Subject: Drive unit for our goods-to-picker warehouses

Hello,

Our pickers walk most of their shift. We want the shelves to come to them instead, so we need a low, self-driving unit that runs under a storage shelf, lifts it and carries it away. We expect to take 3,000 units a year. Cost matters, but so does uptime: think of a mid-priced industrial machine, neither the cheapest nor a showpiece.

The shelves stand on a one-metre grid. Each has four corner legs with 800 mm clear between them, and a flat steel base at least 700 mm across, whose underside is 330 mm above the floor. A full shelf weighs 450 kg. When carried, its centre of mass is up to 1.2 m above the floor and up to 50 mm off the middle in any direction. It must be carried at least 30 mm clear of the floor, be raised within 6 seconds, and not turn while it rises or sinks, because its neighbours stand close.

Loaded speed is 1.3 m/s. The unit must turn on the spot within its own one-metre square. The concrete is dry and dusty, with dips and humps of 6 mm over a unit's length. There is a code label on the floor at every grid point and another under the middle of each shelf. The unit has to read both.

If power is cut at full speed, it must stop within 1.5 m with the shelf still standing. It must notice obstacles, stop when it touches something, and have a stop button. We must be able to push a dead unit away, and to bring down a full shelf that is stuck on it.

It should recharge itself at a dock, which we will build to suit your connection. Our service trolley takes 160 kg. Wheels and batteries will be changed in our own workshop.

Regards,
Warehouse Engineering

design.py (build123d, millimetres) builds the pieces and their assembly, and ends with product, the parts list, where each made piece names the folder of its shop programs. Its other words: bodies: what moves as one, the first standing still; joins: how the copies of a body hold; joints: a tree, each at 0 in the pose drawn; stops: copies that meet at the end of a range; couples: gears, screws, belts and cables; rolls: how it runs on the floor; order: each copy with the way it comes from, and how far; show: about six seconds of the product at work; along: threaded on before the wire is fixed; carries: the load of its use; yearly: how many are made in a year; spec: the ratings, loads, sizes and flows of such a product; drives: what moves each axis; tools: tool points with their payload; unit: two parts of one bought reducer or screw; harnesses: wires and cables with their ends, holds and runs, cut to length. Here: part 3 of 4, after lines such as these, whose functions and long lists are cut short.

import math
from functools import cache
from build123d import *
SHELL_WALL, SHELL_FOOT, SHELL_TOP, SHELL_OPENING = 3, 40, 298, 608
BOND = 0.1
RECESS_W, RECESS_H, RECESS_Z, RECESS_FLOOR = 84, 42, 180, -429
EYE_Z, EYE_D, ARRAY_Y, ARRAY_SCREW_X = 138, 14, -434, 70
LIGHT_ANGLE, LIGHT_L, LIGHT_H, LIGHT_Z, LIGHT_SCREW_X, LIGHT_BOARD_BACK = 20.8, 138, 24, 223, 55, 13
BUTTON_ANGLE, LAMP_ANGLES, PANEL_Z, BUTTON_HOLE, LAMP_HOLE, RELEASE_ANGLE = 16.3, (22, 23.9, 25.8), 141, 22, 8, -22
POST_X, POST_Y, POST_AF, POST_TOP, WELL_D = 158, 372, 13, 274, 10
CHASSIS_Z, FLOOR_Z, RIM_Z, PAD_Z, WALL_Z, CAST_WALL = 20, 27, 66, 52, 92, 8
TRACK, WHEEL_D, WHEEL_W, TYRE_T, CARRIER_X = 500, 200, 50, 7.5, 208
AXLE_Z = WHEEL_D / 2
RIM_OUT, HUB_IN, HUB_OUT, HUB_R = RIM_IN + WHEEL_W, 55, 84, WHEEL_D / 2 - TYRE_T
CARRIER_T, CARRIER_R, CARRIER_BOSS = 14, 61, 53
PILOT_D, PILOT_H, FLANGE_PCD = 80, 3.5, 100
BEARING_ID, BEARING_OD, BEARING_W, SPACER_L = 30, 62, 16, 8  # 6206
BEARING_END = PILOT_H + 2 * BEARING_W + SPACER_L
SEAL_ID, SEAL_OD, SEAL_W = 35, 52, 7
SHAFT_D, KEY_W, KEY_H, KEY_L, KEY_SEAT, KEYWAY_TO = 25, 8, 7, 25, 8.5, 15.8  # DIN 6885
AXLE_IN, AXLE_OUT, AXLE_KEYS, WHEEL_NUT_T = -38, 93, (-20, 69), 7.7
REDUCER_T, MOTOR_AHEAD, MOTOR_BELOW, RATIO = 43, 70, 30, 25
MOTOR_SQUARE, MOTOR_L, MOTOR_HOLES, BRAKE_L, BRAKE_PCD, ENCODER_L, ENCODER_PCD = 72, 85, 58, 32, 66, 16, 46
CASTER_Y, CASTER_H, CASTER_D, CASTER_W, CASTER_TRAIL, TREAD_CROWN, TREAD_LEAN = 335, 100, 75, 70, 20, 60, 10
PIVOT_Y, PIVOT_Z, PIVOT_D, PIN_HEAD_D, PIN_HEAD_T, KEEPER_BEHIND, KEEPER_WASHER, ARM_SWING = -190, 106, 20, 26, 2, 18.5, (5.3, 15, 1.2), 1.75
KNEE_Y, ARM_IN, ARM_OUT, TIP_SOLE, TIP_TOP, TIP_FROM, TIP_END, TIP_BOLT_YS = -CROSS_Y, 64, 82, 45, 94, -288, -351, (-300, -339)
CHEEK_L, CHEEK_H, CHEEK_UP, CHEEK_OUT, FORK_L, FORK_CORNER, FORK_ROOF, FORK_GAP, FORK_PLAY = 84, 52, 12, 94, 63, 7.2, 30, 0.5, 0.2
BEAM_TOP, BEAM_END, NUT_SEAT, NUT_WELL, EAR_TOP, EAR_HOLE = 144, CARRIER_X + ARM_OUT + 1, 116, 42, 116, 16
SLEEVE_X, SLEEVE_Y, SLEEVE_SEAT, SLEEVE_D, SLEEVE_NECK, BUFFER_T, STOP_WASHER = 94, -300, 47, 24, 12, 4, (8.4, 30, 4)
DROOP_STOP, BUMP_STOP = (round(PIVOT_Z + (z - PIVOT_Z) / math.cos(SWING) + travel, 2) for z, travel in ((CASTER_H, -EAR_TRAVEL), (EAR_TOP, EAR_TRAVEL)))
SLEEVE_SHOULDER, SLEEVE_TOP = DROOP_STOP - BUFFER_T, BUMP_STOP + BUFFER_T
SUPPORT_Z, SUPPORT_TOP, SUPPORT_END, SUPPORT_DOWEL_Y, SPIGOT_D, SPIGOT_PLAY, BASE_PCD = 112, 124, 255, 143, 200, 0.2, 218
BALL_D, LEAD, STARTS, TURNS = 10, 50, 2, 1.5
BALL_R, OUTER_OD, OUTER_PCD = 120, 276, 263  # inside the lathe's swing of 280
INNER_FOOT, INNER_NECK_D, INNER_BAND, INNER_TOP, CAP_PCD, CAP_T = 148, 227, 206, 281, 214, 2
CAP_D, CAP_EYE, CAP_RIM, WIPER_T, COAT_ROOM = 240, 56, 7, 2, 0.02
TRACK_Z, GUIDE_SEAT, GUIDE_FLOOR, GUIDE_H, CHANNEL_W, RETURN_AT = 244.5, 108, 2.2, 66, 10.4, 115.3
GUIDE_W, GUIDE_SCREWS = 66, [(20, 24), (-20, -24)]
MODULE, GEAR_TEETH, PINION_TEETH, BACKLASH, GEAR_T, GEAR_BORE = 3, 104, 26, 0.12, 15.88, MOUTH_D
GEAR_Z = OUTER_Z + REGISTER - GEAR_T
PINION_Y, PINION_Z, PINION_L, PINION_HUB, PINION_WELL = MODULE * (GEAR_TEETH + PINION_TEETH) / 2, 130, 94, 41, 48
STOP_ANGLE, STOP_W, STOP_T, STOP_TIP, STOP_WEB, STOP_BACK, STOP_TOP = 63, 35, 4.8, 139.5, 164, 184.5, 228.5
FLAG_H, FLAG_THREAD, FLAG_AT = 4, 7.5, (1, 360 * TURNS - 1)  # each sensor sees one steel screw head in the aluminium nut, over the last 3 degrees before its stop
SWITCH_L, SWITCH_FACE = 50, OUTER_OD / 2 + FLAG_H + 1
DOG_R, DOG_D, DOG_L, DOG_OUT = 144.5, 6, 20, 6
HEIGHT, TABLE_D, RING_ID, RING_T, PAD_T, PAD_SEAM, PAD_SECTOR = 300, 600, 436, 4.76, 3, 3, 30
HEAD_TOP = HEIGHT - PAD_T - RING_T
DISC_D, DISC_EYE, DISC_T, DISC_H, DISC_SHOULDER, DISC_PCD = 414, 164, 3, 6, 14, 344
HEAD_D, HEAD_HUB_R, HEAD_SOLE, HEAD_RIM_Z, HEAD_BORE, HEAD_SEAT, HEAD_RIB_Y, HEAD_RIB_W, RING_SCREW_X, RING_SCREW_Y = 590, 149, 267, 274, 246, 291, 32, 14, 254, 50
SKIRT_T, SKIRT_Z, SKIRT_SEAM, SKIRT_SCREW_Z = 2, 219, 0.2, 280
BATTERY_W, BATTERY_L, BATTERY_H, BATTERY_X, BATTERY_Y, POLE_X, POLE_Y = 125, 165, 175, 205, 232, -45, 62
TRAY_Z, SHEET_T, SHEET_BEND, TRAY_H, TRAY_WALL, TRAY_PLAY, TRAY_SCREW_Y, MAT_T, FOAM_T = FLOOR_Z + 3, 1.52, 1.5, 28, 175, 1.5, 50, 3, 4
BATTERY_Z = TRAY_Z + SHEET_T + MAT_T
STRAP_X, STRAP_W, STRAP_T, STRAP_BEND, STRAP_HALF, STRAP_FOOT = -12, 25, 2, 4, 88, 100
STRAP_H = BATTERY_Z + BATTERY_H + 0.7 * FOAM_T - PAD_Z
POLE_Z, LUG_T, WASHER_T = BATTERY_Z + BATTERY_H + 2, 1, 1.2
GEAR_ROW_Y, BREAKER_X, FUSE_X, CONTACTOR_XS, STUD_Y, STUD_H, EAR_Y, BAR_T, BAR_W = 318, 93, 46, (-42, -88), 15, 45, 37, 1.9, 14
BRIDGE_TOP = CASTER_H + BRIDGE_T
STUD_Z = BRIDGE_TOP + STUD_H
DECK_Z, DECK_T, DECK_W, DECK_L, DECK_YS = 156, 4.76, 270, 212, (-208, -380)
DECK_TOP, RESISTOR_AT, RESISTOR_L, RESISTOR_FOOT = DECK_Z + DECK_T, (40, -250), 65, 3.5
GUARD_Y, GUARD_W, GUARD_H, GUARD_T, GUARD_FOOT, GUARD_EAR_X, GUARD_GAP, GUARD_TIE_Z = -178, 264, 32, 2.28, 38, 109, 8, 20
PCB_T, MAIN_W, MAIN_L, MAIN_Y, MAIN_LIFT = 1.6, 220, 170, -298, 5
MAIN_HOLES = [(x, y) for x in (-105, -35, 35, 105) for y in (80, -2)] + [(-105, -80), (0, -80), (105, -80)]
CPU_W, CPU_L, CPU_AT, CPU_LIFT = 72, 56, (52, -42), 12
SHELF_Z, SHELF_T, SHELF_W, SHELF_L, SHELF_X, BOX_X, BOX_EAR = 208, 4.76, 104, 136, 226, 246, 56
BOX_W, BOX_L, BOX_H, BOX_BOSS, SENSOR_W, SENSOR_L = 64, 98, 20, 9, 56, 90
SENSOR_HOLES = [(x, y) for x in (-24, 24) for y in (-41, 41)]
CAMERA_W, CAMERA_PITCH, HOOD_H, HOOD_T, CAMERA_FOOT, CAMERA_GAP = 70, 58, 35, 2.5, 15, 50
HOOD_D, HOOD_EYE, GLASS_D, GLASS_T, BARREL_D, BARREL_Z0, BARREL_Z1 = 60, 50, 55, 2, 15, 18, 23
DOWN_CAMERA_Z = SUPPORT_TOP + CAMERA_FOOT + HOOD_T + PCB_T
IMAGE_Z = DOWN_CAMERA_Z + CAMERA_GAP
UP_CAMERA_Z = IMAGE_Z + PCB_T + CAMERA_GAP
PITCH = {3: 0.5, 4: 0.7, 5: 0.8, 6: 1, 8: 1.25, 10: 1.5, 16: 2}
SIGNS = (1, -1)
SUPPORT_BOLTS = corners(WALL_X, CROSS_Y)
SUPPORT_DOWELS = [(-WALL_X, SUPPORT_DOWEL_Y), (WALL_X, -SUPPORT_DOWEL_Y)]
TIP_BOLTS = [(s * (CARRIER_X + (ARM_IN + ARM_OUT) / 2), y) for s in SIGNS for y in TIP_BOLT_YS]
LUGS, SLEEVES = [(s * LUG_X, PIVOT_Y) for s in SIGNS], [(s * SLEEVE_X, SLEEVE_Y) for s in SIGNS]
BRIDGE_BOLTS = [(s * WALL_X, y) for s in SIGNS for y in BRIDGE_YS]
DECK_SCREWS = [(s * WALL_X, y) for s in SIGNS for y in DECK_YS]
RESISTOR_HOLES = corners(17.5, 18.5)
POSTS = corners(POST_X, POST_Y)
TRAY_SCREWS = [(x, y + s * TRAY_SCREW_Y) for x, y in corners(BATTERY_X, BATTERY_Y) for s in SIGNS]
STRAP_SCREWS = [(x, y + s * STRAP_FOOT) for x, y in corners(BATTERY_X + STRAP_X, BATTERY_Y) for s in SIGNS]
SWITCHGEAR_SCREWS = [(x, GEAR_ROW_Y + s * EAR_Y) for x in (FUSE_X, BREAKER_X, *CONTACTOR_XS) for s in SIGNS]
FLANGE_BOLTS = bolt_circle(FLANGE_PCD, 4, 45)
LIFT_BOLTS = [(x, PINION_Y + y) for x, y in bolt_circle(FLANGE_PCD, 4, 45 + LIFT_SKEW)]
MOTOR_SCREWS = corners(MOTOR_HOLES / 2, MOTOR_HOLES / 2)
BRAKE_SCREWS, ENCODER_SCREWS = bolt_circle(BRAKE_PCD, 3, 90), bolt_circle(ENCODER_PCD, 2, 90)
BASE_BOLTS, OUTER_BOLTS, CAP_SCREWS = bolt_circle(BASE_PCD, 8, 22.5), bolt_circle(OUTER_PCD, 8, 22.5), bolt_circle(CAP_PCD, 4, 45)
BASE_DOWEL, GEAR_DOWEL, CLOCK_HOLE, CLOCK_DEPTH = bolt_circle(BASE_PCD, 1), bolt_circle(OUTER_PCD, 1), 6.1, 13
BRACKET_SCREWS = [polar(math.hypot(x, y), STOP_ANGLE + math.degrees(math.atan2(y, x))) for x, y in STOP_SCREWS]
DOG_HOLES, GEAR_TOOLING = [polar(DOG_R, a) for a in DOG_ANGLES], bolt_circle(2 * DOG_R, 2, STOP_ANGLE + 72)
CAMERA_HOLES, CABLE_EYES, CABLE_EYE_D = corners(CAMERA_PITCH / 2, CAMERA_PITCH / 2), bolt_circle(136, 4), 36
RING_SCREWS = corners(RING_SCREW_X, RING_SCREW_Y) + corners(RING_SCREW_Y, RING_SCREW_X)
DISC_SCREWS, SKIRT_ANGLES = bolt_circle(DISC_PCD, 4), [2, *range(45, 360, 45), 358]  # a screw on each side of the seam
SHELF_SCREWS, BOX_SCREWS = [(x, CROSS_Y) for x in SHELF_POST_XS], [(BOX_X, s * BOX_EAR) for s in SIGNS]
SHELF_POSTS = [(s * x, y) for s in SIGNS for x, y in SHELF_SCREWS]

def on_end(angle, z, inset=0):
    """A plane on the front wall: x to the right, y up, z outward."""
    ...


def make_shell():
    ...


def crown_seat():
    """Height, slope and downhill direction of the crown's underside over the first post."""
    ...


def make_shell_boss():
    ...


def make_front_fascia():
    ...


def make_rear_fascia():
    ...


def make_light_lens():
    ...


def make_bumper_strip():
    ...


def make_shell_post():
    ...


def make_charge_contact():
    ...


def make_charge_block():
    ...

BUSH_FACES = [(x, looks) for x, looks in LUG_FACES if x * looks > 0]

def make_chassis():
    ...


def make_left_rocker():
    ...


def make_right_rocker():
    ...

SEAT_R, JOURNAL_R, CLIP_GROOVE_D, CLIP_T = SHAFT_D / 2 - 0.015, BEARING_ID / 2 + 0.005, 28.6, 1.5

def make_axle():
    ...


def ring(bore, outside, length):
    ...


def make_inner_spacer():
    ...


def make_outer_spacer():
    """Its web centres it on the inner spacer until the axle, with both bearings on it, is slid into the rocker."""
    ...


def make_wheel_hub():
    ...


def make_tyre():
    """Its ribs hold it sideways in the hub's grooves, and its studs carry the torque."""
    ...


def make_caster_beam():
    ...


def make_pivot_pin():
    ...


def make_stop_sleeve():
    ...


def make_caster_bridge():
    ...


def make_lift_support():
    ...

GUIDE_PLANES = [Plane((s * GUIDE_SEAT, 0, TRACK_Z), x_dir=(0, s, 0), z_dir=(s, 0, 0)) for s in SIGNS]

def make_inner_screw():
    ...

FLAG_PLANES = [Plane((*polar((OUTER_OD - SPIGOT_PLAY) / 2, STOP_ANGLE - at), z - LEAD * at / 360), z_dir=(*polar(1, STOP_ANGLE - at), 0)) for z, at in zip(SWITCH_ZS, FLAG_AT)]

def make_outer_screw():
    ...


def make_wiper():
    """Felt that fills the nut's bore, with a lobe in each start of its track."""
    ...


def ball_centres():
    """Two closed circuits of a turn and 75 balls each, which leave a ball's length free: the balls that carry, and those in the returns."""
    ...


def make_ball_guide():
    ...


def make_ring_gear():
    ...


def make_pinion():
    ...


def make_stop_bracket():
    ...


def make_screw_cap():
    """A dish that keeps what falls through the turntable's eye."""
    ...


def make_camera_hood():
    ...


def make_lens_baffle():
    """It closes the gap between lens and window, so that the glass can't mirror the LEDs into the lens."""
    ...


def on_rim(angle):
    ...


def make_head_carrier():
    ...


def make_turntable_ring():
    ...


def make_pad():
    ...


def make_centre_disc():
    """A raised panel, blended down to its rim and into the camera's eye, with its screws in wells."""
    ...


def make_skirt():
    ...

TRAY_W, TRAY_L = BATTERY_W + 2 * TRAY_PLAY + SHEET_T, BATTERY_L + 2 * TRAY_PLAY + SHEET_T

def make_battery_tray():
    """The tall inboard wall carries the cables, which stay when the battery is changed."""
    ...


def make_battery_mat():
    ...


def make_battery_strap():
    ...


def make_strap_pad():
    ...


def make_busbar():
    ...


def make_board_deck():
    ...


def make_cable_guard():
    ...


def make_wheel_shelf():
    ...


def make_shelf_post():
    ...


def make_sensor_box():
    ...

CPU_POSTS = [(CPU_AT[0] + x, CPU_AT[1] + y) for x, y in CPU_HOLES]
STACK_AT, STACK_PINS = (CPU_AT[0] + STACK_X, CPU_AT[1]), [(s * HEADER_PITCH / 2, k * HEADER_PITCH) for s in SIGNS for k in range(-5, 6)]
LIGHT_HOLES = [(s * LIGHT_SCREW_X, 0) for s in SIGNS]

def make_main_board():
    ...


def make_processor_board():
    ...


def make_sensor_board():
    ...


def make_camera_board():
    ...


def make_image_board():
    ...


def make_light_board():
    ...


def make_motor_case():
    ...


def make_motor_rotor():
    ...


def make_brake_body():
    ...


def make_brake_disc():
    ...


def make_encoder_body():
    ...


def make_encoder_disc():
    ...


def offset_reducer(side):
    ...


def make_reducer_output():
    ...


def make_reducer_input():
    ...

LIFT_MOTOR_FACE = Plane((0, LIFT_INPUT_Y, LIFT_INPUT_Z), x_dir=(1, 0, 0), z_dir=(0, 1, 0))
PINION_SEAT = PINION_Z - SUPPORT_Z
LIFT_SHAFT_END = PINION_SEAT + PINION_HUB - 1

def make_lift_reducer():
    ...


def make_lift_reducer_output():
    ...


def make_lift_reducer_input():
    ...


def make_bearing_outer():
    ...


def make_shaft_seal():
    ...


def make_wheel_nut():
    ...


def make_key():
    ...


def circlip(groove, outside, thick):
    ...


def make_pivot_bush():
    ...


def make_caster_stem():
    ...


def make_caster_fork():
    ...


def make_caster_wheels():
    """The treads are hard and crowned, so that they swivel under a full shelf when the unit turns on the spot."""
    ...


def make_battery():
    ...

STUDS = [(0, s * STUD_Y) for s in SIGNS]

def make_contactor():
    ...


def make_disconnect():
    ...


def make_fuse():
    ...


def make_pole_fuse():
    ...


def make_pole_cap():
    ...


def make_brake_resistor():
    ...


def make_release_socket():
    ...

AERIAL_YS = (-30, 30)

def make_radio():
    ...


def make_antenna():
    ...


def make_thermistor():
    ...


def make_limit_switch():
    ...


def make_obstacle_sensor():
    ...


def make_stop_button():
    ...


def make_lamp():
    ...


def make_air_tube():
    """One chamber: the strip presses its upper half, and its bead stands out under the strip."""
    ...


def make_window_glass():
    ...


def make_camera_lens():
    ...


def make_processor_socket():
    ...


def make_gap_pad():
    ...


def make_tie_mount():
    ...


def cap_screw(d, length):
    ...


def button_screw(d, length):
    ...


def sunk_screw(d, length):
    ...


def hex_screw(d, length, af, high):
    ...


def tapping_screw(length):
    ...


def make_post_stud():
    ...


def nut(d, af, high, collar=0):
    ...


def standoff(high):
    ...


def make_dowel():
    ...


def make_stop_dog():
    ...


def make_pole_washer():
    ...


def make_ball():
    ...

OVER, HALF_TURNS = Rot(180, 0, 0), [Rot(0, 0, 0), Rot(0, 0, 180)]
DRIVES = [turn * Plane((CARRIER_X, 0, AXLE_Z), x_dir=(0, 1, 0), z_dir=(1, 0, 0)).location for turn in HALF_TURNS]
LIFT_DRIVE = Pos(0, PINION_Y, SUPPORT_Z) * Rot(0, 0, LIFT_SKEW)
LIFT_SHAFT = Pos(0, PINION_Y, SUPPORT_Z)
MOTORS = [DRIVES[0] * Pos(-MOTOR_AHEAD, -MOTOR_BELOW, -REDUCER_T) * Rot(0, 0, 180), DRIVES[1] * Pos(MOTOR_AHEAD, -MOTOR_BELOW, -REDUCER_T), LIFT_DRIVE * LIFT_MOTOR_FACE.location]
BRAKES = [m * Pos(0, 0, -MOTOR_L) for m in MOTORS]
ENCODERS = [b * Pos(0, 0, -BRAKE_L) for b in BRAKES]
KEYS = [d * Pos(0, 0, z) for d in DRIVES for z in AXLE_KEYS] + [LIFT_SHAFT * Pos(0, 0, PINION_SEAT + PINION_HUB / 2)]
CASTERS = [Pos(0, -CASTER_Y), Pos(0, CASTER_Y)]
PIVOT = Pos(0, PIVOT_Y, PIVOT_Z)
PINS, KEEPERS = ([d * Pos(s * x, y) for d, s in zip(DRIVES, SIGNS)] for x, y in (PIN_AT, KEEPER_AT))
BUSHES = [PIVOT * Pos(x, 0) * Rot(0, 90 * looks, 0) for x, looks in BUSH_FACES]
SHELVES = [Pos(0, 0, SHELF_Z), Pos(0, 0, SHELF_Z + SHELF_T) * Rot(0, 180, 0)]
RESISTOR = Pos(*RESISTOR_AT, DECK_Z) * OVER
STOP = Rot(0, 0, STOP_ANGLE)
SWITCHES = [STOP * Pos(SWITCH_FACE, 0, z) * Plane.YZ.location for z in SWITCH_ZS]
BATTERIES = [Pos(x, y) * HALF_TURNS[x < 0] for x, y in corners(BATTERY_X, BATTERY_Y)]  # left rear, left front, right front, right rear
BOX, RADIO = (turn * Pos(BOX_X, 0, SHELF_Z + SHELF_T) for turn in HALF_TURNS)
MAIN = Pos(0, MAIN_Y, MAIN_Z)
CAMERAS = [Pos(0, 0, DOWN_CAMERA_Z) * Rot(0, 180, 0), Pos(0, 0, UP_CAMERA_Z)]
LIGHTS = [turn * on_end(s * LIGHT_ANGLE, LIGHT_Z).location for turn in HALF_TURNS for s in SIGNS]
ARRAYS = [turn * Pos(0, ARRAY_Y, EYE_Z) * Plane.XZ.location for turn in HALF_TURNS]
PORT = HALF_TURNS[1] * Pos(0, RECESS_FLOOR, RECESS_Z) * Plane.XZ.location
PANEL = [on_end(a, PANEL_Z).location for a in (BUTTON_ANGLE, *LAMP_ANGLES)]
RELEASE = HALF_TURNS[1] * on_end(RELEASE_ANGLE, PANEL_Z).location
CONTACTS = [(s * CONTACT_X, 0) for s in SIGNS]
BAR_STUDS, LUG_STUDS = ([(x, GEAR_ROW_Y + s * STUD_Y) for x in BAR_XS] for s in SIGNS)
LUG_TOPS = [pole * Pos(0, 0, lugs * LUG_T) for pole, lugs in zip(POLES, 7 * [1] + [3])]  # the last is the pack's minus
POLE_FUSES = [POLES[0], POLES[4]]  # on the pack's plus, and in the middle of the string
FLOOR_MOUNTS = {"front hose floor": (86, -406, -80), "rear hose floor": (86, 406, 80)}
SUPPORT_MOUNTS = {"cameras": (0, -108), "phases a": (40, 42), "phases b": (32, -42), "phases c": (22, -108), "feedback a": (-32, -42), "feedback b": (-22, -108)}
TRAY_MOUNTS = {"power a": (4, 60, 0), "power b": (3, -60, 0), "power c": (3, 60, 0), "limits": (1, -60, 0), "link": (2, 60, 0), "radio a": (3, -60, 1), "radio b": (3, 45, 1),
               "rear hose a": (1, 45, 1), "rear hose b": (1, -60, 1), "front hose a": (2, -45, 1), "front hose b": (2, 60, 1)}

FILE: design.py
MOUNTS = {
    **{name: ("Chassis-1", Pos(x, y, FLOOR_Z) * Rot(0, 0, turn)) for name, (x, y, turn) in FLOOR_MOUNTS.items()},
    **{name: ("Lift support-1", Pos(x, y, SUPPORT_Z) * OVER) for name, (x, y) in SUPPORT_MOUNTS.items()},
    **{name: (f"Battery tray-{k}", BATTERIES[k - 1] * Pos(-(TRAY_W + SHEET_T) / 2, y, TRAY_Z + TRAY_WALL - 10 - 20 * row) * Rot(0, -90, 0)) for name, (k, y, row) in TRAY_MOUNTS.items()},
    **{f"{end} {name}": (f"{end.title()} fascia-1", turn * on_end(s * angle, z, SHELL_WALL + BOND).location * OVER * Rot(0, 0, 90))
       for end, turn, s in zip(("front", "rear"), HALF_TURNS, SIGNS) for name, angle, z in (("right", -7, 214), ("left", 7, 214), ("corner", 19.5, 182))},
    **{name: ("Rear fascia-1", HALF_TURNS[1] * on_end(angle, z, SHELL_WALL + BOND).location * OVER * Rot(0, 0, turn))
       for name, angle, z, turn in (("charge a", 9.5, RECESS_Z, 90), ("charge b", 14, 120, 0))},
}


def spread(piece, z=0, at=((0, 0),), on=(Location(),), turn=Location()):
    """Copies of a piece at the same points of several places."""
    return [place * Pos(x, y, z) * turn * piece for place in on for x, y in at]


if __name__ == "__main__":
    bearing_seats = [d * Pos(0, 0, z) for d in DRIVES for z in (BEARING_END - BEARING_W, PILOT_H)]
    guides = [plane.location for plane in GUIDE_PLANES]
    downhill = crown_seat()[2]
    ball, boss = make_ball(), make_shell_boss()
    assembly = Compound(children=[
        Location() * make_chassis(),  # Chassis-1
        *spread(make_dowel(), SUPPORT_Z - DOG_L / 2, SUPPORT_DOWELS),  # Dowel
        *spread(make_dowel(), SUPPORT_Z, BASE_DOWEL),  # Dowel
        *spread(make_dowel(), GEAR_Z, GEAR_DOWEL),  # Dowel
        *spread(make_air_tube(), on=HALF_TURNS),  # Air tube

        *spread(make_caster_stem(), on=CASTERS),  # Caster stem
        *spread(make_caster_fork(), on=CASTERS),  # Caster fork
        *spread(make_caster_wheels(), CASTER_D / 2, [(0, CASTER_TRAIL)], CASTERS, Plane.YZ.location),  # Caster wheels
        CASTERS[0] * Pos(0, 0, NUT_SEAT) * ring(17, 30, 3),  # Caster washer-1
        CASTERS[1] * Pos(0, 0, BRIDGE_TOP) * ring(17, 30, 3),  # Caster washer-2
        CASTERS[0] * Pos(0, 0, NUT_SEAT + 3) * nut(16, 24, 14.8, 4.8),  # Caster nut-1
        CASTERS[1] * Pos(0, 0, BRIDGE_TOP + 3) * nut(16, 24, 14.8, 4.8),  # Caster nut-2
        Pos(0, 0, CASTER_H) * make_caster_bridge(),  # Caster bridge-1
        *spread(cap_screw(8, 25), BRIDGE_TOP, BRIDGE_BOLTS),  # Bridge screw
        Location() * make_caster_beam(),  # Caster beam-1
        *spread(cap_screw(8, 70), AXLE_Z + TIP_TOP, TIP_BOLTS),  # Beam screw
        *spread(make_pivot_bush(), on=BUSHES),  # Pivot bush
        *spread(make_pivot_pin(), on=PINS),  # Pivot pin
        *spread(ring(*KEEPER_WASHER), CHEEK_OUT, on=KEEPERS),  # Keeper washer
        *spread(button_screw(5, 8), CHEEK_OUT + KEEPER_WASHER[2], on=KEEPERS),  # Pivot screw
        *spread(make_stop_sleeve(), 0, SLEEVES),  # Stop sleeve
        *spread(ring(SLEEVE_NECK + 1, SLEEVE_D, BUFFER_T), 0, SLEEVES, [Pos(0, 0, SLEEVE_SHOULDER), Pos(0, 0, BUMP_STOP)]),  # Stop buffer
        *spread(ring(*STOP_WASHER), SLEEVE_TOP, SLEEVES),  # Stop washer
        *spread(cap_screw(8, 100), SLEEVE_TOP + STOP_WASHER[2], SLEEVES),  # Stop screw

        DRIVES[0] * make_left_rocker(),  # Left rocker-1
        DRIVES[1] * make_right_rocker(),  # Right rocker-1
        *spread(make_bearing_outer(), on=bearing_seats),  # Wheel bearing outer
        *spread(ring(BEARING_ID, 40, BEARING_W), on=bearing_seats),  # Wheel bearing inner
        *spread(make_inner_spacer(), PILOT_H + BEARING_W, on=DRIVES),  # Inner spacer
        *spread(make_outer_spacer(), PILOT_H + BEARING_W, on=DRIVES),  # Outer spacer
        *spread(make_shaft_seal(), CARRIER_BOSS - SEAL_W, on=DRIVES),  # Shaft seal
        *spread(make_axle(), on=DRIVES),  # Axle
        *spread(circlip(CLIP_GROOVE_D, 36, CLIP_T), PILOT_H - CLIP_T, on=DRIVES),  # Axle circlip
        *spread(make_key(), 0, [(KEY_SEAT, 0)], KEYS, Rot(0, 90, 0)),  # Key
        *spread(make_wheel_hub(), on=DRIVES),  # Wheel hub
        *spread(make_tyre(), on=DRIVES),  # Tyre
        *spread(make_wheel_nut(), HUB_OUT, on=DRIVES),  # Wheel nut
        DRIVES[0] * offset_reducer(1),  # Left reducer-1
        DRIVES[1] * offset_reducer(-1),  # Right reducer-1
        *spread(make_reducer_output(), on=DRIVES),  # Reducer output
        *spread(make_reducer_input(), on=MOTORS[:2]),  # Reducer input
        *spread(cap_screw(8, 25), CARRIER_T - 1, FLANGE_BOLTS, DRIVES),  # Reducer screw
        *spread(make_motor_case(), on=MOTORS),  # Motor stator
        *spread(make_motor_rotor(), on=MOTORS),  # Motor rotor
        *spread(cap_screw(5, 16), -8, MOTOR_SCREWS, MOTORS, OVER),  # Motor screw
        *spread(make_brake_body(), on=BRAKES[:2]),  # Brake body
        *spread(make_brake_disc(), on=BRAKES[:2]),  # Brake disc
        BRAKES[2] * make_brake_body(),  # Lift brake body-1
        BRAKES[2] * make_brake_disc(),  # Lift brake disc-1
        *spread(cap_screw(4, 40), -BRAKE_L, BRAKE_SCREWS, BRAKES, OVER),  # Brake screw
        *spread(make_encoder_body(), on=ENCODERS),  # Encoder body
        *spread(make_encoder_disc(), on=ENCODERS),  # Encoder disc
        *spread(cap_screw(3, 8), -2.5, ENCODER_SCREWS, ENCODERS, OVER),  # Encoder screw

        Location() * make_lift_support(),  # Lift support-1
        *spread(cap_screw(10, 30), SUPPORT_TOP, SUPPORT_BOLTS),  # Support screw
        Location() * make_inner_screw(),  # Inner screw member-1
        *spread(sunk_screw(8, 25), SUPPORT_Z, BASE_BOLTS, turn=OVER),  # Base screw
        *spread(make_ball_guide(), on=guides),  # Ball guide
        *spread(button_screw(3, 8), GUIDE_FLOOR, GUIDE_SCREWS, guides),  # Guide screw
        *[Pos(centre) * ball for centre in ball_centres()["Ball"]],  # Ball
        *[Pos(centre) * ball for centre in ball_centres()["Return ball"]],  # Return ball
        Location() * make_outer_screw(),  # Outer screw member-1
        Pos(0, 0, GEAR_Z) * make_ring_gear(),  # Ring gear-1
        *spread(button_screw(6, 20), GEAR_Z, OUTER_BOLTS, turn=OVER),  # Gear screw
        Pos(*DOG_HOLES[0], GEAR_Z - DOG_OUT + DOG_L) * OVER * make_stop_dog(),  # Stop dog-1
        Pos(*DOG_HOLES[1], GEAR_Z + GEAR_T + DOG_OUT - DOG_L) * make_stop_dog(),  # Stop dog-2
        *spread(hex_screw(6, 6, 10, FLAG_H), on=[plane.location for plane in FLAG_PLANES]),  # Flag screw
        STOP * make_stop_bracket(),  # Stop bracket-1
        *spread(cap_screw(8, 25), SUPPORT_Z, BRACKET_SCREWS, turn=OVER),  # Bracket screw
        *spread(make_limit_switch(), on=SWITCHES),  # Limit sensor
        *spread(nut(8, 13, 4), STOP_BACK - SWITCH_FACE, on=SWITCHES),  # Sensor nut
        LIFT_DRIVE * make_lift_reducer(),  # Lift reducer-1
        LIFT_SHAFT * make_lift_reducer_output(),  # Lift reducer output-1
        MOTORS[2] * make_lift_reducer_input(),  # Lift reducer input-1
        *spread(cap_screw(8, 20), SUPPORT_Z - 10, LIFT_BOLTS, turn=OVER),  # Lift reducer screw
        LIFT_SHAFT * Pos(0, 0, PINION_SEAT) * make_pinion(),  # Pinion-1
        Pos(0, PINION_Y, PINION_Z + PINION_HUB) * ring(8.4, 36, 4),  # Pinion washer-1
        Pos(0, PINION_Y, PINION_Z + PINION_HUB + 4) * cap_screw(8, 20),  # Pinion screw-1

        *spread(standoff(CAMERA_FOOT), SUPPORT_TOP, CAMERA_HOLES),  # Short standoff
        *spread(standoff(CAMERA_GAP), 0, CAMERA_HOLES, [Pos(0, 0, DOWN_CAMERA_Z), Pos(0, 0, IMAGE_Z + PCB_T)]),  # Long standoff
        *spread(make_camera_board(), on=CAMERAS),  # Camera board
        *spread(make_camera_lens(), PCB_T, on=CAMERAS),  # Camera lens
        *spread(make_lens_baffle(), PCB_T, on=CAMERAS),  # Lens baffle
        *spread(make_camera_hood(), PCB_T, on=CAMERAS),  # Camera hood
        *spread(make_window_glass(), PCB_T + HOOD_H - GLASS_T, on=CAMERAS),  # Camera window
        Pos(0, 0, IMAGE_Z) * make_image_board(),  # Image board-1
        *spread(cap_screw(4, 12), UP_CAMERA_Z + PCB_T + HOOD_T, CAMERA_HOLES),  # Camera screw
        Pos(0, 0, INNER_TOP) * make_wiper(),  # Wiper-1
        Pos(0, 0, INNER_TOP + WIPER_T) * make_screw_cap(),  # Dust cap-1
        *spread(button_screw(4, 12), INNER_TOP + WIPER_T + CAP_T, CAP_SCREWS),  # Cap screw

        Location() * make_head_carrier(),  # Head carrier-1
        *spread(button_screw(6, 16), HEAD_SEAT, OUTER_BOLTS),  # Head screw
        Location() * make_skirt(),  # Skirt-1
        *spread(button_screw(4, 10), SKIRT_T, on=[on_rim(a).location for a in SKIRT_ANGLES]),  # Skirt screw
        Pos(0, 0, HEAD_TOP) * make_turntable_ring(),  # Turntable ring-1
        *spread(sunk_screw(5, 12), HEAD_TOP + RING_T, RING_SCREWS),  # Ring screw
        *spread(make_pad(), HEAD_TOP + RING_T, on=HALF_TURNS),  # Top pad
        Pos(0, 0, HEAD_TOP) * make_centre_disc(),  # Centre disc-1
        *spread(button_screw(4, 10), HEAD_TOP + DISC_T, DISC_SCREWS),  # Disc screw

        *spread(make_battery_tray(), TRAY_Z, on=BATTERIES),  # Battery tray
        *spread(button_screw(5, 10), TRAY_Z + SHEET_T, TRAY_SCREWS),  # Tray screw
        *spread(make_battery_mat(), TRAY_Z + SHEET_T, on=BATTERIES),  # Battery mat
        *spread(make_battery(), BATTERY_Z, on=BATTERIES),  # Battery
        *spread(make_strap_pad(), PAD_Z + STRAP_H - FOAM_T, [(STRAP_X, 0)], BATTERIES),  # Strap pad
        *spread(make_battery_strap(), PAD_Z, [(STRAP_X, 0)], BATTERIES),  # Battery strap
        *spread(cap_screw(6, 12), PAD_Z + STRAP_T, STRAP_SCREWS),  # Strap screw
        *spread(make_pole_washer(), on=LUG_TOPS),  # Pole washer
        *spread(hex_screw(5, 10, 8, 3.5), WASHER_T, on=LUG_TOPS),  # Pole bolt
        *spread(make_pole_cap(), WASHER_T, on=LUG_TOPS),  # Pole cap
        *spread(make_pole_fuse(), on=POLE_FUSES),  # Pole fuse
        *spread(make_thermistor(), BATTERY_Z + BATTERY_H, [(POLE_X, 0)], BATTERIES[1:3], Rot(0, 0, 90)),  # Thermistor
        Pos(FUSE_X, GEAR_ROW_Y, BRIDGE_TOP) * make_fuse(),  # Fuse-1
        Pos(BREAKER_X, GEAR_ROW_Y, BRIDGE_TOP) * make_disconnect(),  # Disconnect-1
        *spread(make_contactor(), BRIDGE_TOP, [(x, GEAR_ROW_Y) for x in CONTACTOR_XS]),  # Contactor
        *spread(cap_screw(5, 12), BRIDGE_TOP + 5, SWITCHGEAR_SCREWS),  # Switchgear screw
        Pos(0, GEAR_ROW_Y + STUD_Y, STUD_Z) * make_busbar(),  # Long busbar-1
        *spread(nut(6, 10, 5.2, 1.8), STUD_Z + BAR_T, BAR_STUDS),  # Stud nut
        *spread(nut(6, 10, 5.2, 1.8), STUD_Z + LUG_T, LUG_STUDS[:3]),  # Stud nut
        *spread(nut(6, 10, 5.2, 1.8), STUD_Z + 2 * LUG_T, LUG_STUDS[3:]),  # Stud nut
        *spread(make_tie_mount(), on=[place for _, place in MOUNTS.values()]),  # Tie mount

        Pos(0, 0, DECK_Z) * make_board_deck(),  # Board deck-1
        RESISTOR * make_brake_resistor(),  # Brake resistor-1
        *spread(cap_screw(4, 8), RESISTOR_FOOT, RESISTOR_HOLES, [RESISTOR]),  # Resistor screw
        Pos(0, 0, DECK_TOP) * make_cable_guard(),  # Cable guard-1
        *spread(cap_screw(6, 16), DECK_TOP + GUARD_T, DECK_SCREWS[::2]),  # Deck screw
        *spread(cap_screw(6, 16), DECK_TOP, DECK_SCREWS[1::2]),  # Deck screw
        MAIN * Pos(0, 44, -MAIN_LIFT) * make_gap_pad(),  # Thermal pad-1
        *spread(ring(3.2, 6, MAIN_LIFT), -MAIN_LIFT, MAIN_HOLES, [MAIN]),  # Board spacer
        MAIN * make_main_board(),  # Main board-1
        *spread(cap_screw(3, 12), PCB_T, MAIN_HOLES, [MAIN]),  # Board screw
        MAIN * Pos(*STACK_AT, PCB_T) * make_processor_socket(),  # Processor socket-1
        *spread(nut(3, 5.5, CPU_LIFT), PCB_T, CPU_POSTS, [MAIN]),  # Processor standoff
        MAIN * Pos(*CPU_AT, PCB_T + CPU_LIFT) * make_processor_board(),  # Processor board-1
        *spread(button_screw(3, 6), 0, CPU_POSTS, [MAIN], OVER),  # Processor screw
        *spread(button_screw(3, 6), 2 * PCB_T + CPU_LIFT, CPU_POSTS, [MAIN]),  # Processor screw
        *spread(make_shelf_post(), PAD_Z, SHELF_POSTS),  # Shelf post
        *spread(make_wheel_shelf(), on=SHELVES),  # Wheel shelf
        *spread(cap_screw(6, 16), SHELF_Z + SHELF_T, SHELF_POSTS),  # Shelf screw
        BOX * make_sensor_box(),  # Sensor box-1
        BOX * Pos(0, 0, BOX_BOSS) * make_sensor_board(),  # Sensor board-1
        *spread(tapping_screw(8), BOX_BOSS + PCB_T, SENSOR_HOLES, [BOX]),  # Sensor board screw
        RADIO * make_radio(),  # Radio-1
        *spread(make_antenna(), 12, [(34, y) for y in AERIAL_YS], [RADIO]),  # Antenna
        *spread(cap_screw(4, 8), SHELF_Z + SHELF_T + 2.5, BOX_SCREWS, HALF_TURNS),  # Box screw

        *spread(make_post_stud(), PAD_Z + 12.5, POSTS + SHELF_POSTS),  # Post stud
        *spread(make_shell_post(), PAD_Z, POSTS),  # Shell post
        Location() * make_shell(),  # Shell-1
        *[Pos(*at, POST_TOP) * Rot(0, 0, a) * boss for at, a in zip(POSTS, (downhill, -downhill, 180 + downhill, 180 - downhill))],  # Shell boss
        *spread(cap_screw(5, 12), POST_TOP + 3, POSTS),  # Shell screw
        Location() * make_front_fascia(),  # Front fascia-1
        HALF_TURNS[1] * make_rear_fascia(),  # Rear fascia-1
        *spread(make_bumper_strip(), on=HALF_TURNS),  # Bumper strip
        *spread(make_light_lens(), on=LIGHTS),  # Light lens
        *spread(make_light_board(), -LIGHT_BOARD_BACK - PCB_T, on=LIGHTS),  # Light board
        *spread(tapping_screw(8), -LIGHT_BOARD_BACK - PCB_T, LIGHT_HOLES, LIGHTS, OVER),  # Light screw
        *spread(make_obstacle_sensor(), on=ARRAYS),  # Obstacle sensor
        *spread(tapping_screw(9.5), -3, [(s * ARRAY_SCREW_X, 0) for s in SIGNS], ARRAYS, OVER),  # Obstacle sensor screw
        PANEL[0] * make_stop_button(),  # Stop button-1
        PANEL[0] * Pos(0, 0, -SHELL_WALL - 0.18) * OVER * nut(BUTTON_HOLE, 25, 3),  # Button nut-1
        *spread(make_lamp(), on=PANEL[1:]),  # Status lamp
        *spread(nut(LAMP_HOLE, 10, 2), -SHELL_WALL - 0.03, on=PANEL[1:], turn=OVER),  # Lamp nut
        RELEASE * make_release_socket(),  # Release socket-1
        RELEASE * Pos(0, 0, -SHELL_WALL - 0.03) * OVER * nut(LAMP_HOLE, 10, 2),  # Socket nut-1
        *spread(make_charge_contact(), 0, CONTACTS, [PORT]),  # Charge contact
        PORT * Pos(0, 0, -3) * OVER * make_charge_block(),  # Charge block-1
        *spread(nut(6, 10, 3.2), -6, CONTACTS, [PORT], OVER),  # Contact nut
        *spread(nut(6, 10, 3.2), -9.2 - LUG_T, CONTACTS, [PORT], OVER),  # Contact nut
    ])


# ---- Product
def copies(name, last, first=1):
    return [f"{name}-{k}" for k in range(first, last + 1)]


def share(name, count, k):
    """The k-th lot of so many copies."""
    return copies(name, count * k, count * (k - 1) + 1)


def made(folder, material, finish, **more):
    return {"folder": folder, "material": material, "finish": finish, **more}


def bought(name, material, finish, grams, **more):
    return {"bought": name, "material": material, "finish": finish, "grams": grams, **more}


def point(place, x=0, y=0, z=0):
    return [round(v, 3) for v in (place * Pos(x, y, z)).position]


def way(place, x, y, z):
    return [round(v, 5) for v in (place * Pos(x, y, z)).position - place.position]


def threads(d, z0, z1, at=((0, 0),), male=False, pitch=None, place=Location()):
    return [{"male": male, "d": d, "pitch": pitch or PITCH[d], "from": point(place, x, y, z0), "to": point(place, x, y, z1)} for x, y in at]


def reducer_threads(motor_face, depth):
    return threads(8, 0, -depth, FLANGE_BOLTS) + threads(5, 0, 10, MOTOR_SCREWS, place=motor_face)


A356, A6061, S235 = "aluminium A356", "aluminium 6061-T6", "mild steel S235"
MOTOR = "brushless servo motor 48 V 400 W, 1.25 N m, 3 N m peak, 3100 rpm, 72 flange"
BRAKE, LIFT_BRAKE = (f"spring-applied motor brake {torque} N m, 24 V 11 W, flatted bore 10, tapped for an encoder" for torque in (1, 2))
ENCODER = "commutation encoder 5 V, 2048 lines with index and U, V, W tracks, open collector, bore 10"
WHEEL_REDUCER = "offset helical reducer 25:1, hollow output 25, sealed, 90 N m"
LIFT_REDUCER = "right-angle hypoid reducer 25:1, shaft 25, sealed, 46 N m"
CASTER = "industrial twin-wheel swivel castor 75, crowned polyurethane of 75 Shore D, 70 wide, M16 stem, 500 kg"
BEARING = "sealed ball bearing 6206-2RS 30 x 62 x 16"
BALL = "precision bearing ball 10, Torlon PAI"  # a steel ball would dent the aluminium races
# Screws that go into metal are set with medium threadlocker; the poles have spring washers and the studs lock nuts.
STANDARD = {"ISO2338 6x20": ["Dowel"], "ISO7089 M16": ["Caster washer"], "ISO7040 M16": ["Caster nut"],
            "ISO4762 M10x30": ["Support screw"], "ISO4762 M8x100": ["Stop screw"], "ISO4762 M8x70": ["Beam screw"], "ISO4762 M8x25": ["Bridge screw", "Reducer screw", "Bracket screw"],
            "ISO10642 M8x25": ["Base screw"], "ISO4762 M8x20": ["Lift reducer screw", "Pinion screw"], "ISO7380 M6x16": ["Head screw"], "ISO7380 M5x8": ["Pivot screw"],
            "ISO4762 M6x16": ["Deck screw", "Shelf screw"], "ISO4762 M6x12": ["Strap screw"], "ISO4762 M5x16": ["Motor screw"], "ISO4017 M6x6": ["Flag screw"],
            "ISO4762 M5x12": ["Switchgear screw", "Shell screw"], "ISO4762 M4x40": ["Brake screw"], "ISO4762 M4x12": ["Camera screw"], "ISO4762 M4x8": ["Box screw", "Resistor screw"],
            "ISO4762 M3x12": ["Board screw"], "ISO4762 M3x8": ["Encoder screw"], "ISO7380 M6x20": ["Gear screw"], "ISO7380 M5x10": ["Tray screw"], "ISO7380 M4x12": ["Cap screw"],
            "ISO7380 M4x10": ["Skirt screw", "Disc screw"], "ISO7380 M3x8": ["Guide screw"], "ISO7380 M3x6": ["Processor screw"],
            "ISO10642 M5x12": ["Ring screw"], "ISO4017 M5x10": ["Pole bolt"], "ISO4026 M6x25": ["Post stud"], "ISO7040 M6": ["Stud nut"], "ISO4035 M6": ["Contact nut"],
            "ISO4035 M8x1": ["Sensor nut"], "TAPPING 2.9x8": ["Sensor board screw", "Light screw"], "TAPPING 2.9x9.5": ["Obstacle sensor screw"]}

PIECES = {
    "Shell": made("shell", "ABS", "#ee6a12 plastic"),
    "Shell boss": made("shell_boss", "ABS", "black plastic"),
    "Shell post": made("shell_post", A6061, "aluminium"),
    "Front fascia": made("front_fascia", "PC", "#15131c plastic"),  # both fascias let the obstacle sensors' infrared through
    "Rear fascia": made("rear_fascia", "PC", "#15131c plastic"),
    "Light lens": made("light_lens", "PC", "#3524d8 plastic"),

    "Bumper strip": made("bumper_strip", "rubber EPDM", "#c9c8b8 plastic"),
    "Charge contact": made("charge_contact", "brass C360", "nickel"),
    "Charge block": made("charge_block", "PA6-GF30 V0", "black plastic"),
    "Chassis": made("chassis", A356, "cast aluminium"),
    "Left rocker": made("left_rocker", A356, "cast aluminium"),
    "Right rocker": made("right_rocker", A356, "cast aluminium"),
    "Axle": made("axle", "steel C45", "bright steel"),
    "Inner spacer": made("inner_spacer", "steel C45", "bright steel"),
    "Outer spacer": made("outer_spacer", A6061, "aluminium"),
    "Wheel hub": made("wheel_hub", "cast iron", "cast iron"),
    "Tyre": made("tyre", "TPU", "black rubber"),
    "Caster beam": made("caster_beam", A356, "cast aluminium"),
    "Pivot pin": made("pivot_pin", "alloy steel 42CrMo4", "bright steel"),  # from bar that is sold quenched and tempered
    "Stop sleeve": made("stop_sleeve", "free-cutting steel 11SMnPb30", "zinc steel"),
    "Caster bridge": made("caster_bridge", S235, "zinc steel"),
    "Lift support": made("lift_support", A356, "cast aluminium"),
    "Inner screw member": made("inner_screw", A6061, "dark grey anodised aluminium"),
    "Outer screw member": made("outer_screw", A6061, "dark grey anodised aluminium"),
    "Ball guide": made("ball_guide", "PA6-GF30", "white plastic"),
    "Ring gear": made("ring_gear", "alloy steel 42CrMo4", "blackened steel"),
    "Pinion": made("pinion", "alloy steel 42CrMo4", "blackened steel"),
    "Stop bracket": made("stop_bracket", S235, "zinc steel"),
    "Dust cap": made("dust_cap", "ABS", "black plastic"),
    "Wiper": made("wiper", "felt", "dark grey felt"),
    "Lens baffle": made("lens_baffle", "rubber EPDM", "black rubber"),
    "Camera hood": made("camera_hood", "ABS", "black plastic"),
    "Head carrier": made("head_carrier", A356, "black paint"),
    "Turntable ring": made("turntable_ring", A6061, "black anodised aluminium"),
    "Top pad": made("top_pad", "rubber NBR", "black rubber"),
    "Centre disc": made("centre_disc", "ABS", "#3a3a38 plastic"),
    "Skirt": made("skirt", "ABS", "black plastic"),
    "Battery tray": made("battery_tray", "galvanised steel DX51D", "zinc steel"),
    "Battery strap": made("battery_strap", S235, "zinc steel"),
    "Battery mat": made("battery_mat", "rubber EPDM", "black rubber"),
    "Strap pad": made("strap_pad", "foam", "dark grey foam"),
    "Long busbar": made("long_busbar", "copper", "copper"),
    "Board deck": made("board_deck", A6061, "aluminium"),
    "Cable guard": made("cable_guard", S235, "zinc steel"),
    "Wheel shelf": made("wheel_shelf", S235, "zinc steel"),
    "Shelf post": made("shelf_post", A6061, "aluminium"),
    "Sensor box": made("sensor_box", "ABS", "grey plastic"),
    **{f"{kind} board": made(f"{kind.lower()}_board", "FR4", "green") for kind in ("Main", "Processor", "Sensor", "Camera", "Image", "Light")},

    "Motor stator": bought(MOTOR, "steel", "black paint", 1450, threads=threads(4, -MOTOR_L, 10 - MOTOR_L, BRAKE_SCREWS)),
    "Motor rotor": bought(MOTOR, "steel", "bright steel", 530),
    "Brake body": bought(BRAKE, S235, "zinc steel", 597, threads=threads(3, -BRAKE_L, 7 - BRAKE_L, ENCODER_SCREWS)),
    "Brake disc": bought(BRAKE, "steel", "blackened steel", 53),
    "Lift brake body": bought(LIFT_BRAKE, S235, "zinc steel", 597, threads=threads(3, -BRAKE_L, 7 - BRAKE_L, ENCODER_SCREWS)),
    "Lift brake disc": bought(LIFT_BRAKE, "steel", "blackened steel", 53),
    "Encoder body": bought(ENCODER, "PBT-GF30", "black plastic", 22),
    "Encoder disc": bought(ENCODER, "aluminium", "aluminium", 3),
    "Left reducer": bought(WHEEL_REDUCER, "cast iron", "grey paint", 2700, threads=reducer_threads(Pos(-MOTOR_AHEAD, -MOTOR_BELOW, -REDUCER_T), 14)),
    "Right reducer": bought(WHEEL_REDUCER, "cast iron", "grey paint", 2700, threads=reducer_threads(Pos(MOTOR_AHEAD, -MOTOR_BELOW, -REDUCER_T), 14)),
    "Reducer output": bought(WHEEL_REDUCER, "steel", "bright steel", 1130),
    "Reducer input": bought(WHEEL_REDUCER, "steel", "bright steel", 230),
    "Lift reducer": bought(LIFT_REDUCER, "cast iron", "grey paint", 2600, threads=reducer_threads(LIFT_MOTOR_FACE.location, 0)[4:]),
    "Lift reducer output": bought(LIFT_REDUCER, "steel", "bright steel", 920, threads=threads(8, LIFT_SHAFT_END, LIFT_SHAFT_END - 20)),
    "Lift reducer input": bought(LIFT_REDUCER, "steel", "bright steel", 65),
    "Wheel bearing outer": bought(BEARING, "bearing steel 100Cr6", "bright steel", 135),
    "Wheel bearing inner": bought(BEARING, "bearing steel 100Cr6", "bright steel", 65),
    "Shaft seal": bought("rotary shaft seal 35 x 52 x 7, type A, nbr", "rubber", "black rubber", 18),
    "Key": bought("parallel key DIN6885 A 8 x 7 x 25, steel C45", "steel C45", "bright steel", 10),
    "Axle circlip": bought("external circlip DIN471 30 x 1.5", "spring steel", "blackened steel", 3.3, flexible=True),
    "Wheel nut": bought("self-locking slotted shaft nut M20 x 1, 32 x 7.7", "steel", "bright steel", 23, threads=threads(20, 0, WHEEL_NUT_T, pitch=1)),
    "Pivot bush": bought("flanged sintered bronze bush 20 x 26 x 15, oiled", "sintered bronze", "bronze", 27),
    "Stop washer": bought("heavy washer 8.4 x 30 x 4", "steel", "zinc steel", 20),
    "Keeper washer": bought("large washer 5.3 x 15 x 1.2", "steel", "zinc steel", 1.5),
    "Stop buffer": bought("self-adhesive polyurethane damping washer 13 x 24 x 4, 90 Shore A", "TPU", "black rubber", 1.6),
    "Pinion washer": bought("shaft end washer 8.4 x 36 x 4", "steel", "zinc steel", 30),
    "Caster stem": bought(CASTER, "steel", "zinc steel", 310, threads=threads(16, CASTER_H + 2, CASTER_H + 41, male=True)),
    "Caster fork": bought(CASTER, "steel", "zinc steel", 460),
    "Caster wheels": bought(CASTER, "polyurethane on steel", "#8a2a1c plastic", 820),
    "Air tube": bought("pneumatic safety edge, hollow EPDM profile 39 x 24, 1000 long, plugged, with barb", "rubber EPDM", "black rubber", 260),
    "Battery": bought("sealed lead-acid battery 12 V 28 Ah, 165 x 125 x 175, M5 poles", "ABS", "dark grey plastic", 9500,
                      threads=threads(5, BATTERY_H + 2, BATTERY_H - 9, [(POLE_X, s * POLE_Y) for s in SIGNS])),
    "Pole fuse": bought("battery pole fuse 30 A 80 V, 2 kA breaking, covered holder with M5 eye and screw clamp", "PBT-GF30 V0", "red plastic", 35),
    "Pole cap": bought("push-on insulating cap for an M5 pole bolt", "TPE", "black rubber", 1.3),
    "Brake resistor": bought("aluminium-housed wirewound brake resistor 3R3, 100 W, with a thermal switch that opens at 130 C, and leads", "aluminium", "aluminium", 115),
    "Release socket": bought("DC panel socket 5.5 x 2.1, 24 V 3 A, thread M8 x 0.75", "brass", "nickel", 4, threads=threads(LAMP_HOLE, -3, -14, male=True, pitch=0.75)),
    "Thermistor": bought("NTC thermistor 10k, self-adhesive, with leads", "PBT-GF30", "black plastic", 4),
    **{name: bought(kind, "PBT-GF30 V0", finish, grams, threads=threads(6, STUD_H, STUD_H + 11, STUDS, True)) for name, kind, finish, grams in (
        ("Fuse", "fuse 5 A 80 V in a bolt-down holder, M6 studs", "black plastic", 90),
        ("Disconnect", "battery disconnect switch 60 V 100 A, long barrel for a square key, M6 studs", "red plastic", 170),
        ("Contactor", "sealed DC contactor 60 V 100 A, coil 24 V 4 W, M6 studs", "black plastic", 200))},
    "Radio": bought("Wi-Fi radio router 12 V 4 W, Ethernet, two RP-SMA sockets", "aluminium", "blue paint", 190,
                    threads=threads(6.35, 28, 20, [(y, 12) for y in AERIAL_YS], pitch=0.706, place=Plane.YZ.location)),
    "Antenna": bought("right-angle stub antenna 2.4 GHz, RP-SMA", "TPE", "black plastic", 8, threads=threads(6.35, -6, -13, male=True, pitch=0.706, place=Plane.YZ.location)),
    "Limit sensor": bought("inductive proximity sensor M8 x 1 x 50, flush, 2 mm, 10 to 30 V, NPN", "stainless steel 303", "stainless steel", 12, threads=threads(8, 0, SWITCH_L, male=True, pitch=1)),
    "Obstacle sensor": bought("infrared obstacle sensor array 5 V 1 W, RS-485", "ABS", "black plastic", 45),
    "Stop button": bought("red latching stop push button 22 mm, two break contacts, 24 V 2 A", "PC", "red plastic", 22, threads=threads(BUTTON_HOLE, -3, -12, male=True, pitch=1)),
    "Button nut": bought("panel nut M22 x 1", "brass", "nickel", 4, threads=threads(BUTTON_HOLE, 0, 3, pitch=1)),
    "Status lamp": bought("white LED pilot lamp 8 mm, 24 V 0.4 W, with leads", "PC", "white plastic", 4, threads=threads(LAMP_HOLE, -3, -14, male=True, pitch=0.75)),
    **{name: bought("panel nut M8 x 0.75", "brass", "nickel", 0.6, threads=threads(LAMP_HOLE, 0, 2, pitch=0.75)) for name in ("Lamp nut", "Socket nut")},
    "Ball": bought(BALL, "PAI", "#6b5a22 plastic", 0.74),
    "Return ball": bought(BALL, "PAI", "#6b5a22 plastic", 0.74, rattles=True),  # unloaded, with play all round in the closed return channel
    "Stop dog": bought("hardened dowel pin 6 m6 x 20, steel, ISO 8734", "hardened steel, 60 HRC", "ground steel", 4.44),
    "Pole washer": bought("spring lock washer M5, DIN 127 B, 5.1 x 9.2 x 1.2", "spring steel", "zinc steel", 0.36),
    "Camera lens": bought("M12 board lens 4 mm f/2.8 in its holder", "ABS", "black plastic", 7),
    "Tie mount": bought("self-adhesive cable tie mount 19 x 19", "nylon", "white plastic", 1),
    "Camera window": bought("glass window 55 x 2", "glass", "clear", 12),
    "Thermal pad": bought("self-adhesive thermal gap pad 196 x 26 x 5.5, 5 W/mK", "silicone", "light blue rubber", 70),
    "Board spacer": bought("spacer sleeve 3.2 x 6 x 5", "aluminium", "aluminium", 0.3),
    "Processor socket": bought("board-to-board socket strip, 22 ways in two rows, pitch 2.54", "PBT-GF30 V0", "black plastic", 2),
    "Processor standoff": bought("hexagon standoff M3 x 12", "brass", "nickel", 1.8, threads=threads(3, 0, CPU_LIFT)),
    **{name: bought(f"hexagon standoff M4 x {high}, male 10", "brass", "nickel", high / 3, threads=threads(4, high, high - 10) + threads(4, 0, -10, male=True))
       for name, high in (("Short standoff", CAMERA_FOOT), ("Long standoff", CAMERA_GAP))},
    **{name: {"bought": standard} for standard, names in STANDARD.items() for name in names},
}

UP, DOWN, SIDES, ENDS = [0, 0, 1], [0, 0, -1], [(1, "left"), (2, "right")], [(1, "front"), (2, "rear")]
ROTORS = [(1, "left rotor", "Reducer input-1"), (2, "right rotor", "Reducer input-2"), (3, "lift rotor", "Lift reducer input-1")]
FASCIAS = ["Front fascia-1", "Rear fascia-1"]
BRAKE_BODIES, BRAKE_DISCS = ([*copies(f"Brake {part}", 2), f"Lift brake {part}-1"] for part in ("body", "disc"))

BODIES = {
    "chassis": ["Chassis-1"],
    **{f"{side} wheel": [f"{n}-{k}" for n in ("Axle", "Wheel hub", "Tyre", "Wheel nut", "Inner spacer", "Axle circlip", "Reducer output")]
       + share("Wheel bearing inner", 2, k) + share("Key", 2, k) for k, side in SIDES},
    **{name: [f"Motor rotor-{k}", BRAKE_DISCS[k - 1], f"Encoder disc-{k}", gear] for k, name, gear in ROTORS},
    "turntable": ["Outer screw member-1", "Ring gear-1", "Dowel-4", "Head carrier-1", "Skirt-1", "Turntable ring-1", "Centre disc-1", *copies("Top pad", 2), *copies("Stop dog", 2),
                  *copies("Flag screw", 2), *copies("Disc screw", 4), *copies("Skirt screw", len(SKIRT_ANGLES)), *[c for n in ("Gear screw", "Head screw", "Ring screw") for c in copies(n, 8)]],
    "pinion": ["Pinion-1", "Lift reducer output-1", "Key-5", "Pinion washer-1", "Pinion screw-1"],
    "suspension arm": ["Left rocker-1", "Right rocker-1", "Caster beam-1", "Caster stem-1", "Caster washer-1", "Caster nut-1", "Left reducer-1", "Right reducer-1",
                       *[c for n in ("Pivot pin", "Keeper washer", "Pivot screw", "Outer spacer", "Shaft seal", "Motor stator", "Brake body", "Encoder body") for c in copies(n, 2)],
                       *[c for n in ("Beam screw", "Wheel bearing outer", "Encoder screw") for c in copies(n, 4)],
                       *copies("Brake screw", 6), *copies("Reducer screw", 8), *copies("Motor screw", 8)],
    **{f"{end} caster": [f"Caster fork-{k}"] for k, end in ENDS},
    **{f"{end} caster wheels": [f"Caster wheels-{k}"] for k, end in ENDS},
}

JOINS = [
    *[[c, "Chassis-1", "press"] for c in copies("Dowel", 2) + copies("Pivot bush", 2)],
    ["Dowel-3", "Lift support-1", "press"], ["Dowel-4", "Ring gear-1", "press"],
    *[[c, "Chassis-1", "glue"] for c in copies("Air tube", 2)],
    ["Thermal pad-1", "Board deck-1", "glue"], ["Processor socket-1", "Main board-1", "solder"],
    *[[c, "Ring gear-1", "press"] for c in copies("Stop dog", 2)],
    *[[f"Shaft seal-{k}", f"{side.title()} rocker-1", "press"] for k, side in SIDES],
    *[[f"Stop buffer-{k}", seat, "glue"] for k, seat in enumerate(copies("Stop sleeve", 2) + copies("Stop washer", 2), 1)],
    *[[f"Pole cap-{k}", f"Pole bolt-{k}", "press"] for k in range(1, 9)],
    *[[f"Lens baffle-{k}", f"Camera lens-{k}", "press"] for k in (1, 2)],
    *[[c, f"Axle-{k}", "press"] for k in (1, 2) for c in share("Wheel bearing inner", 2, k)],
    *[[f"Tyre-{k}", f"Wheel hub-{k}", "overmould"] for k in (1, 2)],
    *[[f"Camera window-{k}", f"Camera hood-{k}", "glue"] for k in (1, 2)],
    *[[f"Camera lens-{k}", f"Camera board-{k}", "glue"] for k in (1, 2)],
    *[[f"Tie mount-{k}", host, "glue"] for k, (host, _) in enumerate(MOUNTS.values(), 1)],
    *[[f"Thermistor-{k}", f"Battery-{k + 1}", "glue"] for k in (1, 2)],
    *[[f"Strap pad-{k}", f"Battery strap-{k}", "glue"] for k in range(1, 5)],
    *[[c, "Turntable ring-1", "glue"] for c in copies("Top pad", 2)],
    *[[c, "Shell-1", "glue"] for c in [*FASCIAS, *copies("Shell boss", 4), *copies("Bumper strip", 2)]],
    *[[c, FASCIAS[k - 1], "glue"] for k in (1, 2) for c in share("Light lens", 2, k)],
]


def hinge(name, on, at, axis, **more):
    return {"name": name, "type": "hinge", "on": on, "moves": name, "at": at, "axis": axis, **more}


JOINTS = [
    hinge("suspension arm", "chassis", point(PIVOT), [1, 0, 0], range=[-ARM_SWING, ARM_SWING]),  # the drive wheels follow a dip or a hump of 8 mm between the casters
    *[hinge(f"{side} wheel", "suspension arm", [s * TRACK / 2, 0, AXLE_Z], [1, 0, 0]) for s, (_, side) in zip(SIGNS, SIDES)],
    {"name": "lift", "type": "screw", "on": "chassis", "moves": "turntable", "at": [0, 0, TRACK_Z], "axis": UP, "pitch": LEAD, "range": [0, 360 * TURNS]},
    hinge("pinion", "chassis", point(LIFT_DRIVE), UP),
    *[hinge(name, "chassis" if k == 3 else "suspension arm", point(MOTORS[k - 1]), way(MOTORS[k - 1], 0, 0, 1) if k == 3 else [1, 0, 0]) for k, name, _ in ROTORS],
    *[hinge(f"{end} caster", on, point(CASTERS[k - 1], z=86), UP) for (k, end), on in zip(ENDS, ("suspension arm", "chassis"))],
    *[hinge(f"{end} caster wheels", f"{end} caster", point(CASTERS[k - 1], 0, CASTER_TRAIL, CASTER_D / 2), [1, 0, 0]) for k, end in ENDS],
]


def put(names, come=UP, travel=60, **more):
    return {"put": [names] if isinstance(names, str) else names, "from": come, "travel": travel, **more}


def mounts_on(piece):
    return [f"Tie mount-{k}" for k, (host, _) in enumerate(MOUNTS.values(), 1) if host.startswith(piece)]


def motor_steps(k):
    back = way(MOTORS[k - 1], 0, 0, -1)
    return [put([f"Motor stator-{k}", f"Motor rotor-{k}"], back), put(share("Motor screw", 4, k), back, 100),
            put([BRAKE_BODIES[k - 1], BRAKE_DISCS[k - 1]], back), put(share("Brake screw", 3, k), back),
            put([f"Encoder body-{k}", f"Encoder disc-{k}"], back), put(share("Encoder screw", 2, k), back)]


def drive_steps(k, side):
    out, back = way(DRIVES[k - 1], 0, 0, 1), way(DRIVES[k - 1], 0, 0, -1)
    bearings = [[f"Wheel bearing outer-{n}", f"Wheel bearing inner-{n}"] for n in (2 * k - 1, 2 * k)]
    return [{"group": f"{side} tyred wheel", "steps": [put(f"Wheel hub-{k}"), put(f"Tyre-{k}", out)]},
            {"group": f"{side} axle", "steps": [put(f"Axle-{k}"), *[put(c, back, 90) for c in (bearings[0], f"Inner spacer-{k}", f"Outer spacer-{k}", bearings[1], f"Axle circlip-{k}")]]},
            {"group": f"{side} drive", "steps": [
                put(f"{side.title()} rocker-1"), put(f"@{side} axle", back, 110), put(f"Shaft seal-{k}", out), put(share("Key", 2, k), way(DRIVES[k - 1], 1, 0, 0), 20),
                put([f"{side.title()} reducer-1", f"Reducer output-{k}", f"Reducer input-{k}"], back), put(share("Reducer screw", 4, k), out),
                put(f"@{side} tyred wheel", out, 90), put(f"Wheel nut-{k}", out), *motor_steps(k)]},
            put(f"@{side} drive", UP, 200), put(f"Pivot pin-{k}", out, 100), put(f"Keeper washer-{k}", out), put(f"Pivot screw-{k}", out), put(share("Beam screw", 2, k))]


def ball_steps():
    """The greased balls are laid into the track, a column at a time, behind a split loading band that the nut pushes down ahead of it."""
    columns = {}
    for name, centres in ball_centres().items():
        for n, (x, y, _) in enumerate(centres, 1):
            columns.setdefault((round(x, 3), round(y, 3), name), []).append(f"{name}-{n}")
    return [put(balls, [x / BALL_R, y / BALL_R if name == "Ball" else 0, 0], 25) for (x, y, name), balls in columns.items()]


def fascia_steps(k):
    inward = way(ARRAYS[k - 1], 0, 0, -1)
    steps = [put(FASCIAS[k - 1]), put(share("Light lens", 2, k) + mounts_on(FASCIAS[k - 1]), inward, 30)]
    for n in (2 * k - 1, 2 * k):
        steps += [put(f"Light board-{n}", way(LIGHTS[n - 1], 0, 0, -1), 20), put(share("Light screw", 2, n), way(LIGHTS[n - 1], 0, 0, -1), 20)]
    steps += [put(f"Obstacle sensor-{k}", inward), put(share("Obstacle sensor screw", 2, k), inward)]
    if k == 1:
        for place, part, lock in zip(PANEL, ["Stop button-1", *copies("Status lamp", 3)], ["Button nut-1", *copies("Lamp nut", 3)]):
            steps += [put(part, way(place, 0, 0, 1), 30), put(lock, way(place, 0, 0, -1), 30)]
    else:
        steps += [put(copies("Charge contact", 2), [0, 1, 0]), put("Charge block-1", inward), put(share("Contact nut", 2, 1), inward), put(share("Contact nut", 2, 2), inward),
                  put("Release socket-1", way(RELEASE, 0, 0, 1), 30), put("Socket nut-1", way(RELEASE, 0, 0, -1), 30)]
    return steps


ORDER = [
    {"put": ["Chassis-1"]}, put([*copies("Dowel", 2), *copies("Post stud", 8), *mounts_on("Chassis")]), put("Air tube-1", [0, -1, 0], 300), put("Air tube-2", [0, 1, 0], 300),
    *[put(f"Pivot bush-{k}", [looks, 0, 0], 30) for k, (_, looks) in enumerate(BUSH_FACES, 1)],
    {"group": "bridge", "steps": [put("Caster bridge-1"), put(["Caster stem-2", "Caster fork-2", "Caster wheels-2"], DOWN), put("Caster washer-2"), put("Caster nut-2")]},
    put("@bridge", UP, 170), put(copies("Bridge screw", 4)), put(copies("Stop sleeve", 2)), put(share("Stop buffer", 2, 1)),
    {"group": "beam", "steps": [put("Caster beam-1"), put(["Caster stem-1", "Caster fork-1", "Caster wheels-1"], DOWN), put("Caster washer-1"), put("Caster nut-1")]},
    put("@beam", UP, 170), put(share("Stop buffer", 2, 2)), put(copies("Stop washer", 2)), put(copies("Stop screw", 2), UP, 110),
    *[step for k, side in SIDES for step in drive_steps(k, side)],
    {"group": "geared nut", "steps": [put("Ring gear-1"), put("Stop dog-1", DOWN), put(["Stop dog-2", "Dowel-4"]), put("Outer screw member-1"), put(copies("Gear screw", 8), DOWN),
                                      *[put(f"Flag screw-{k}", way(plane.location, 0, 0, 1), 20) for k, plane in enumerate(FLAG_PLANES, 1)]]},
    {"group": "lift gearmotor", "steps": [put(["Lift reducer-1", "Lift reducer output-1", "Lift reducer input-1"]), put("Key-5", [1, 0, 0], 20), *motor_steps(3)]},
    {"group": "ball screw", "steps": [
        put("Inner screw member-1"), *[put(c, [s, 0, 0], 30) for k, s in zip((1, 2), SIGNS) for c in (f"Ball guide-{k}", share("Guide screw", 2, k))],
        *ball_steps(), put("@geared nut", UP, 160, lead=LEAD, at=[0, 0, TRACK_Z])]},
    {"group": "floor camera", "steps": [put("Camera board-1"), put("Camera lens-1", DOWN), put("Lens baffle-1", DOWN)]},
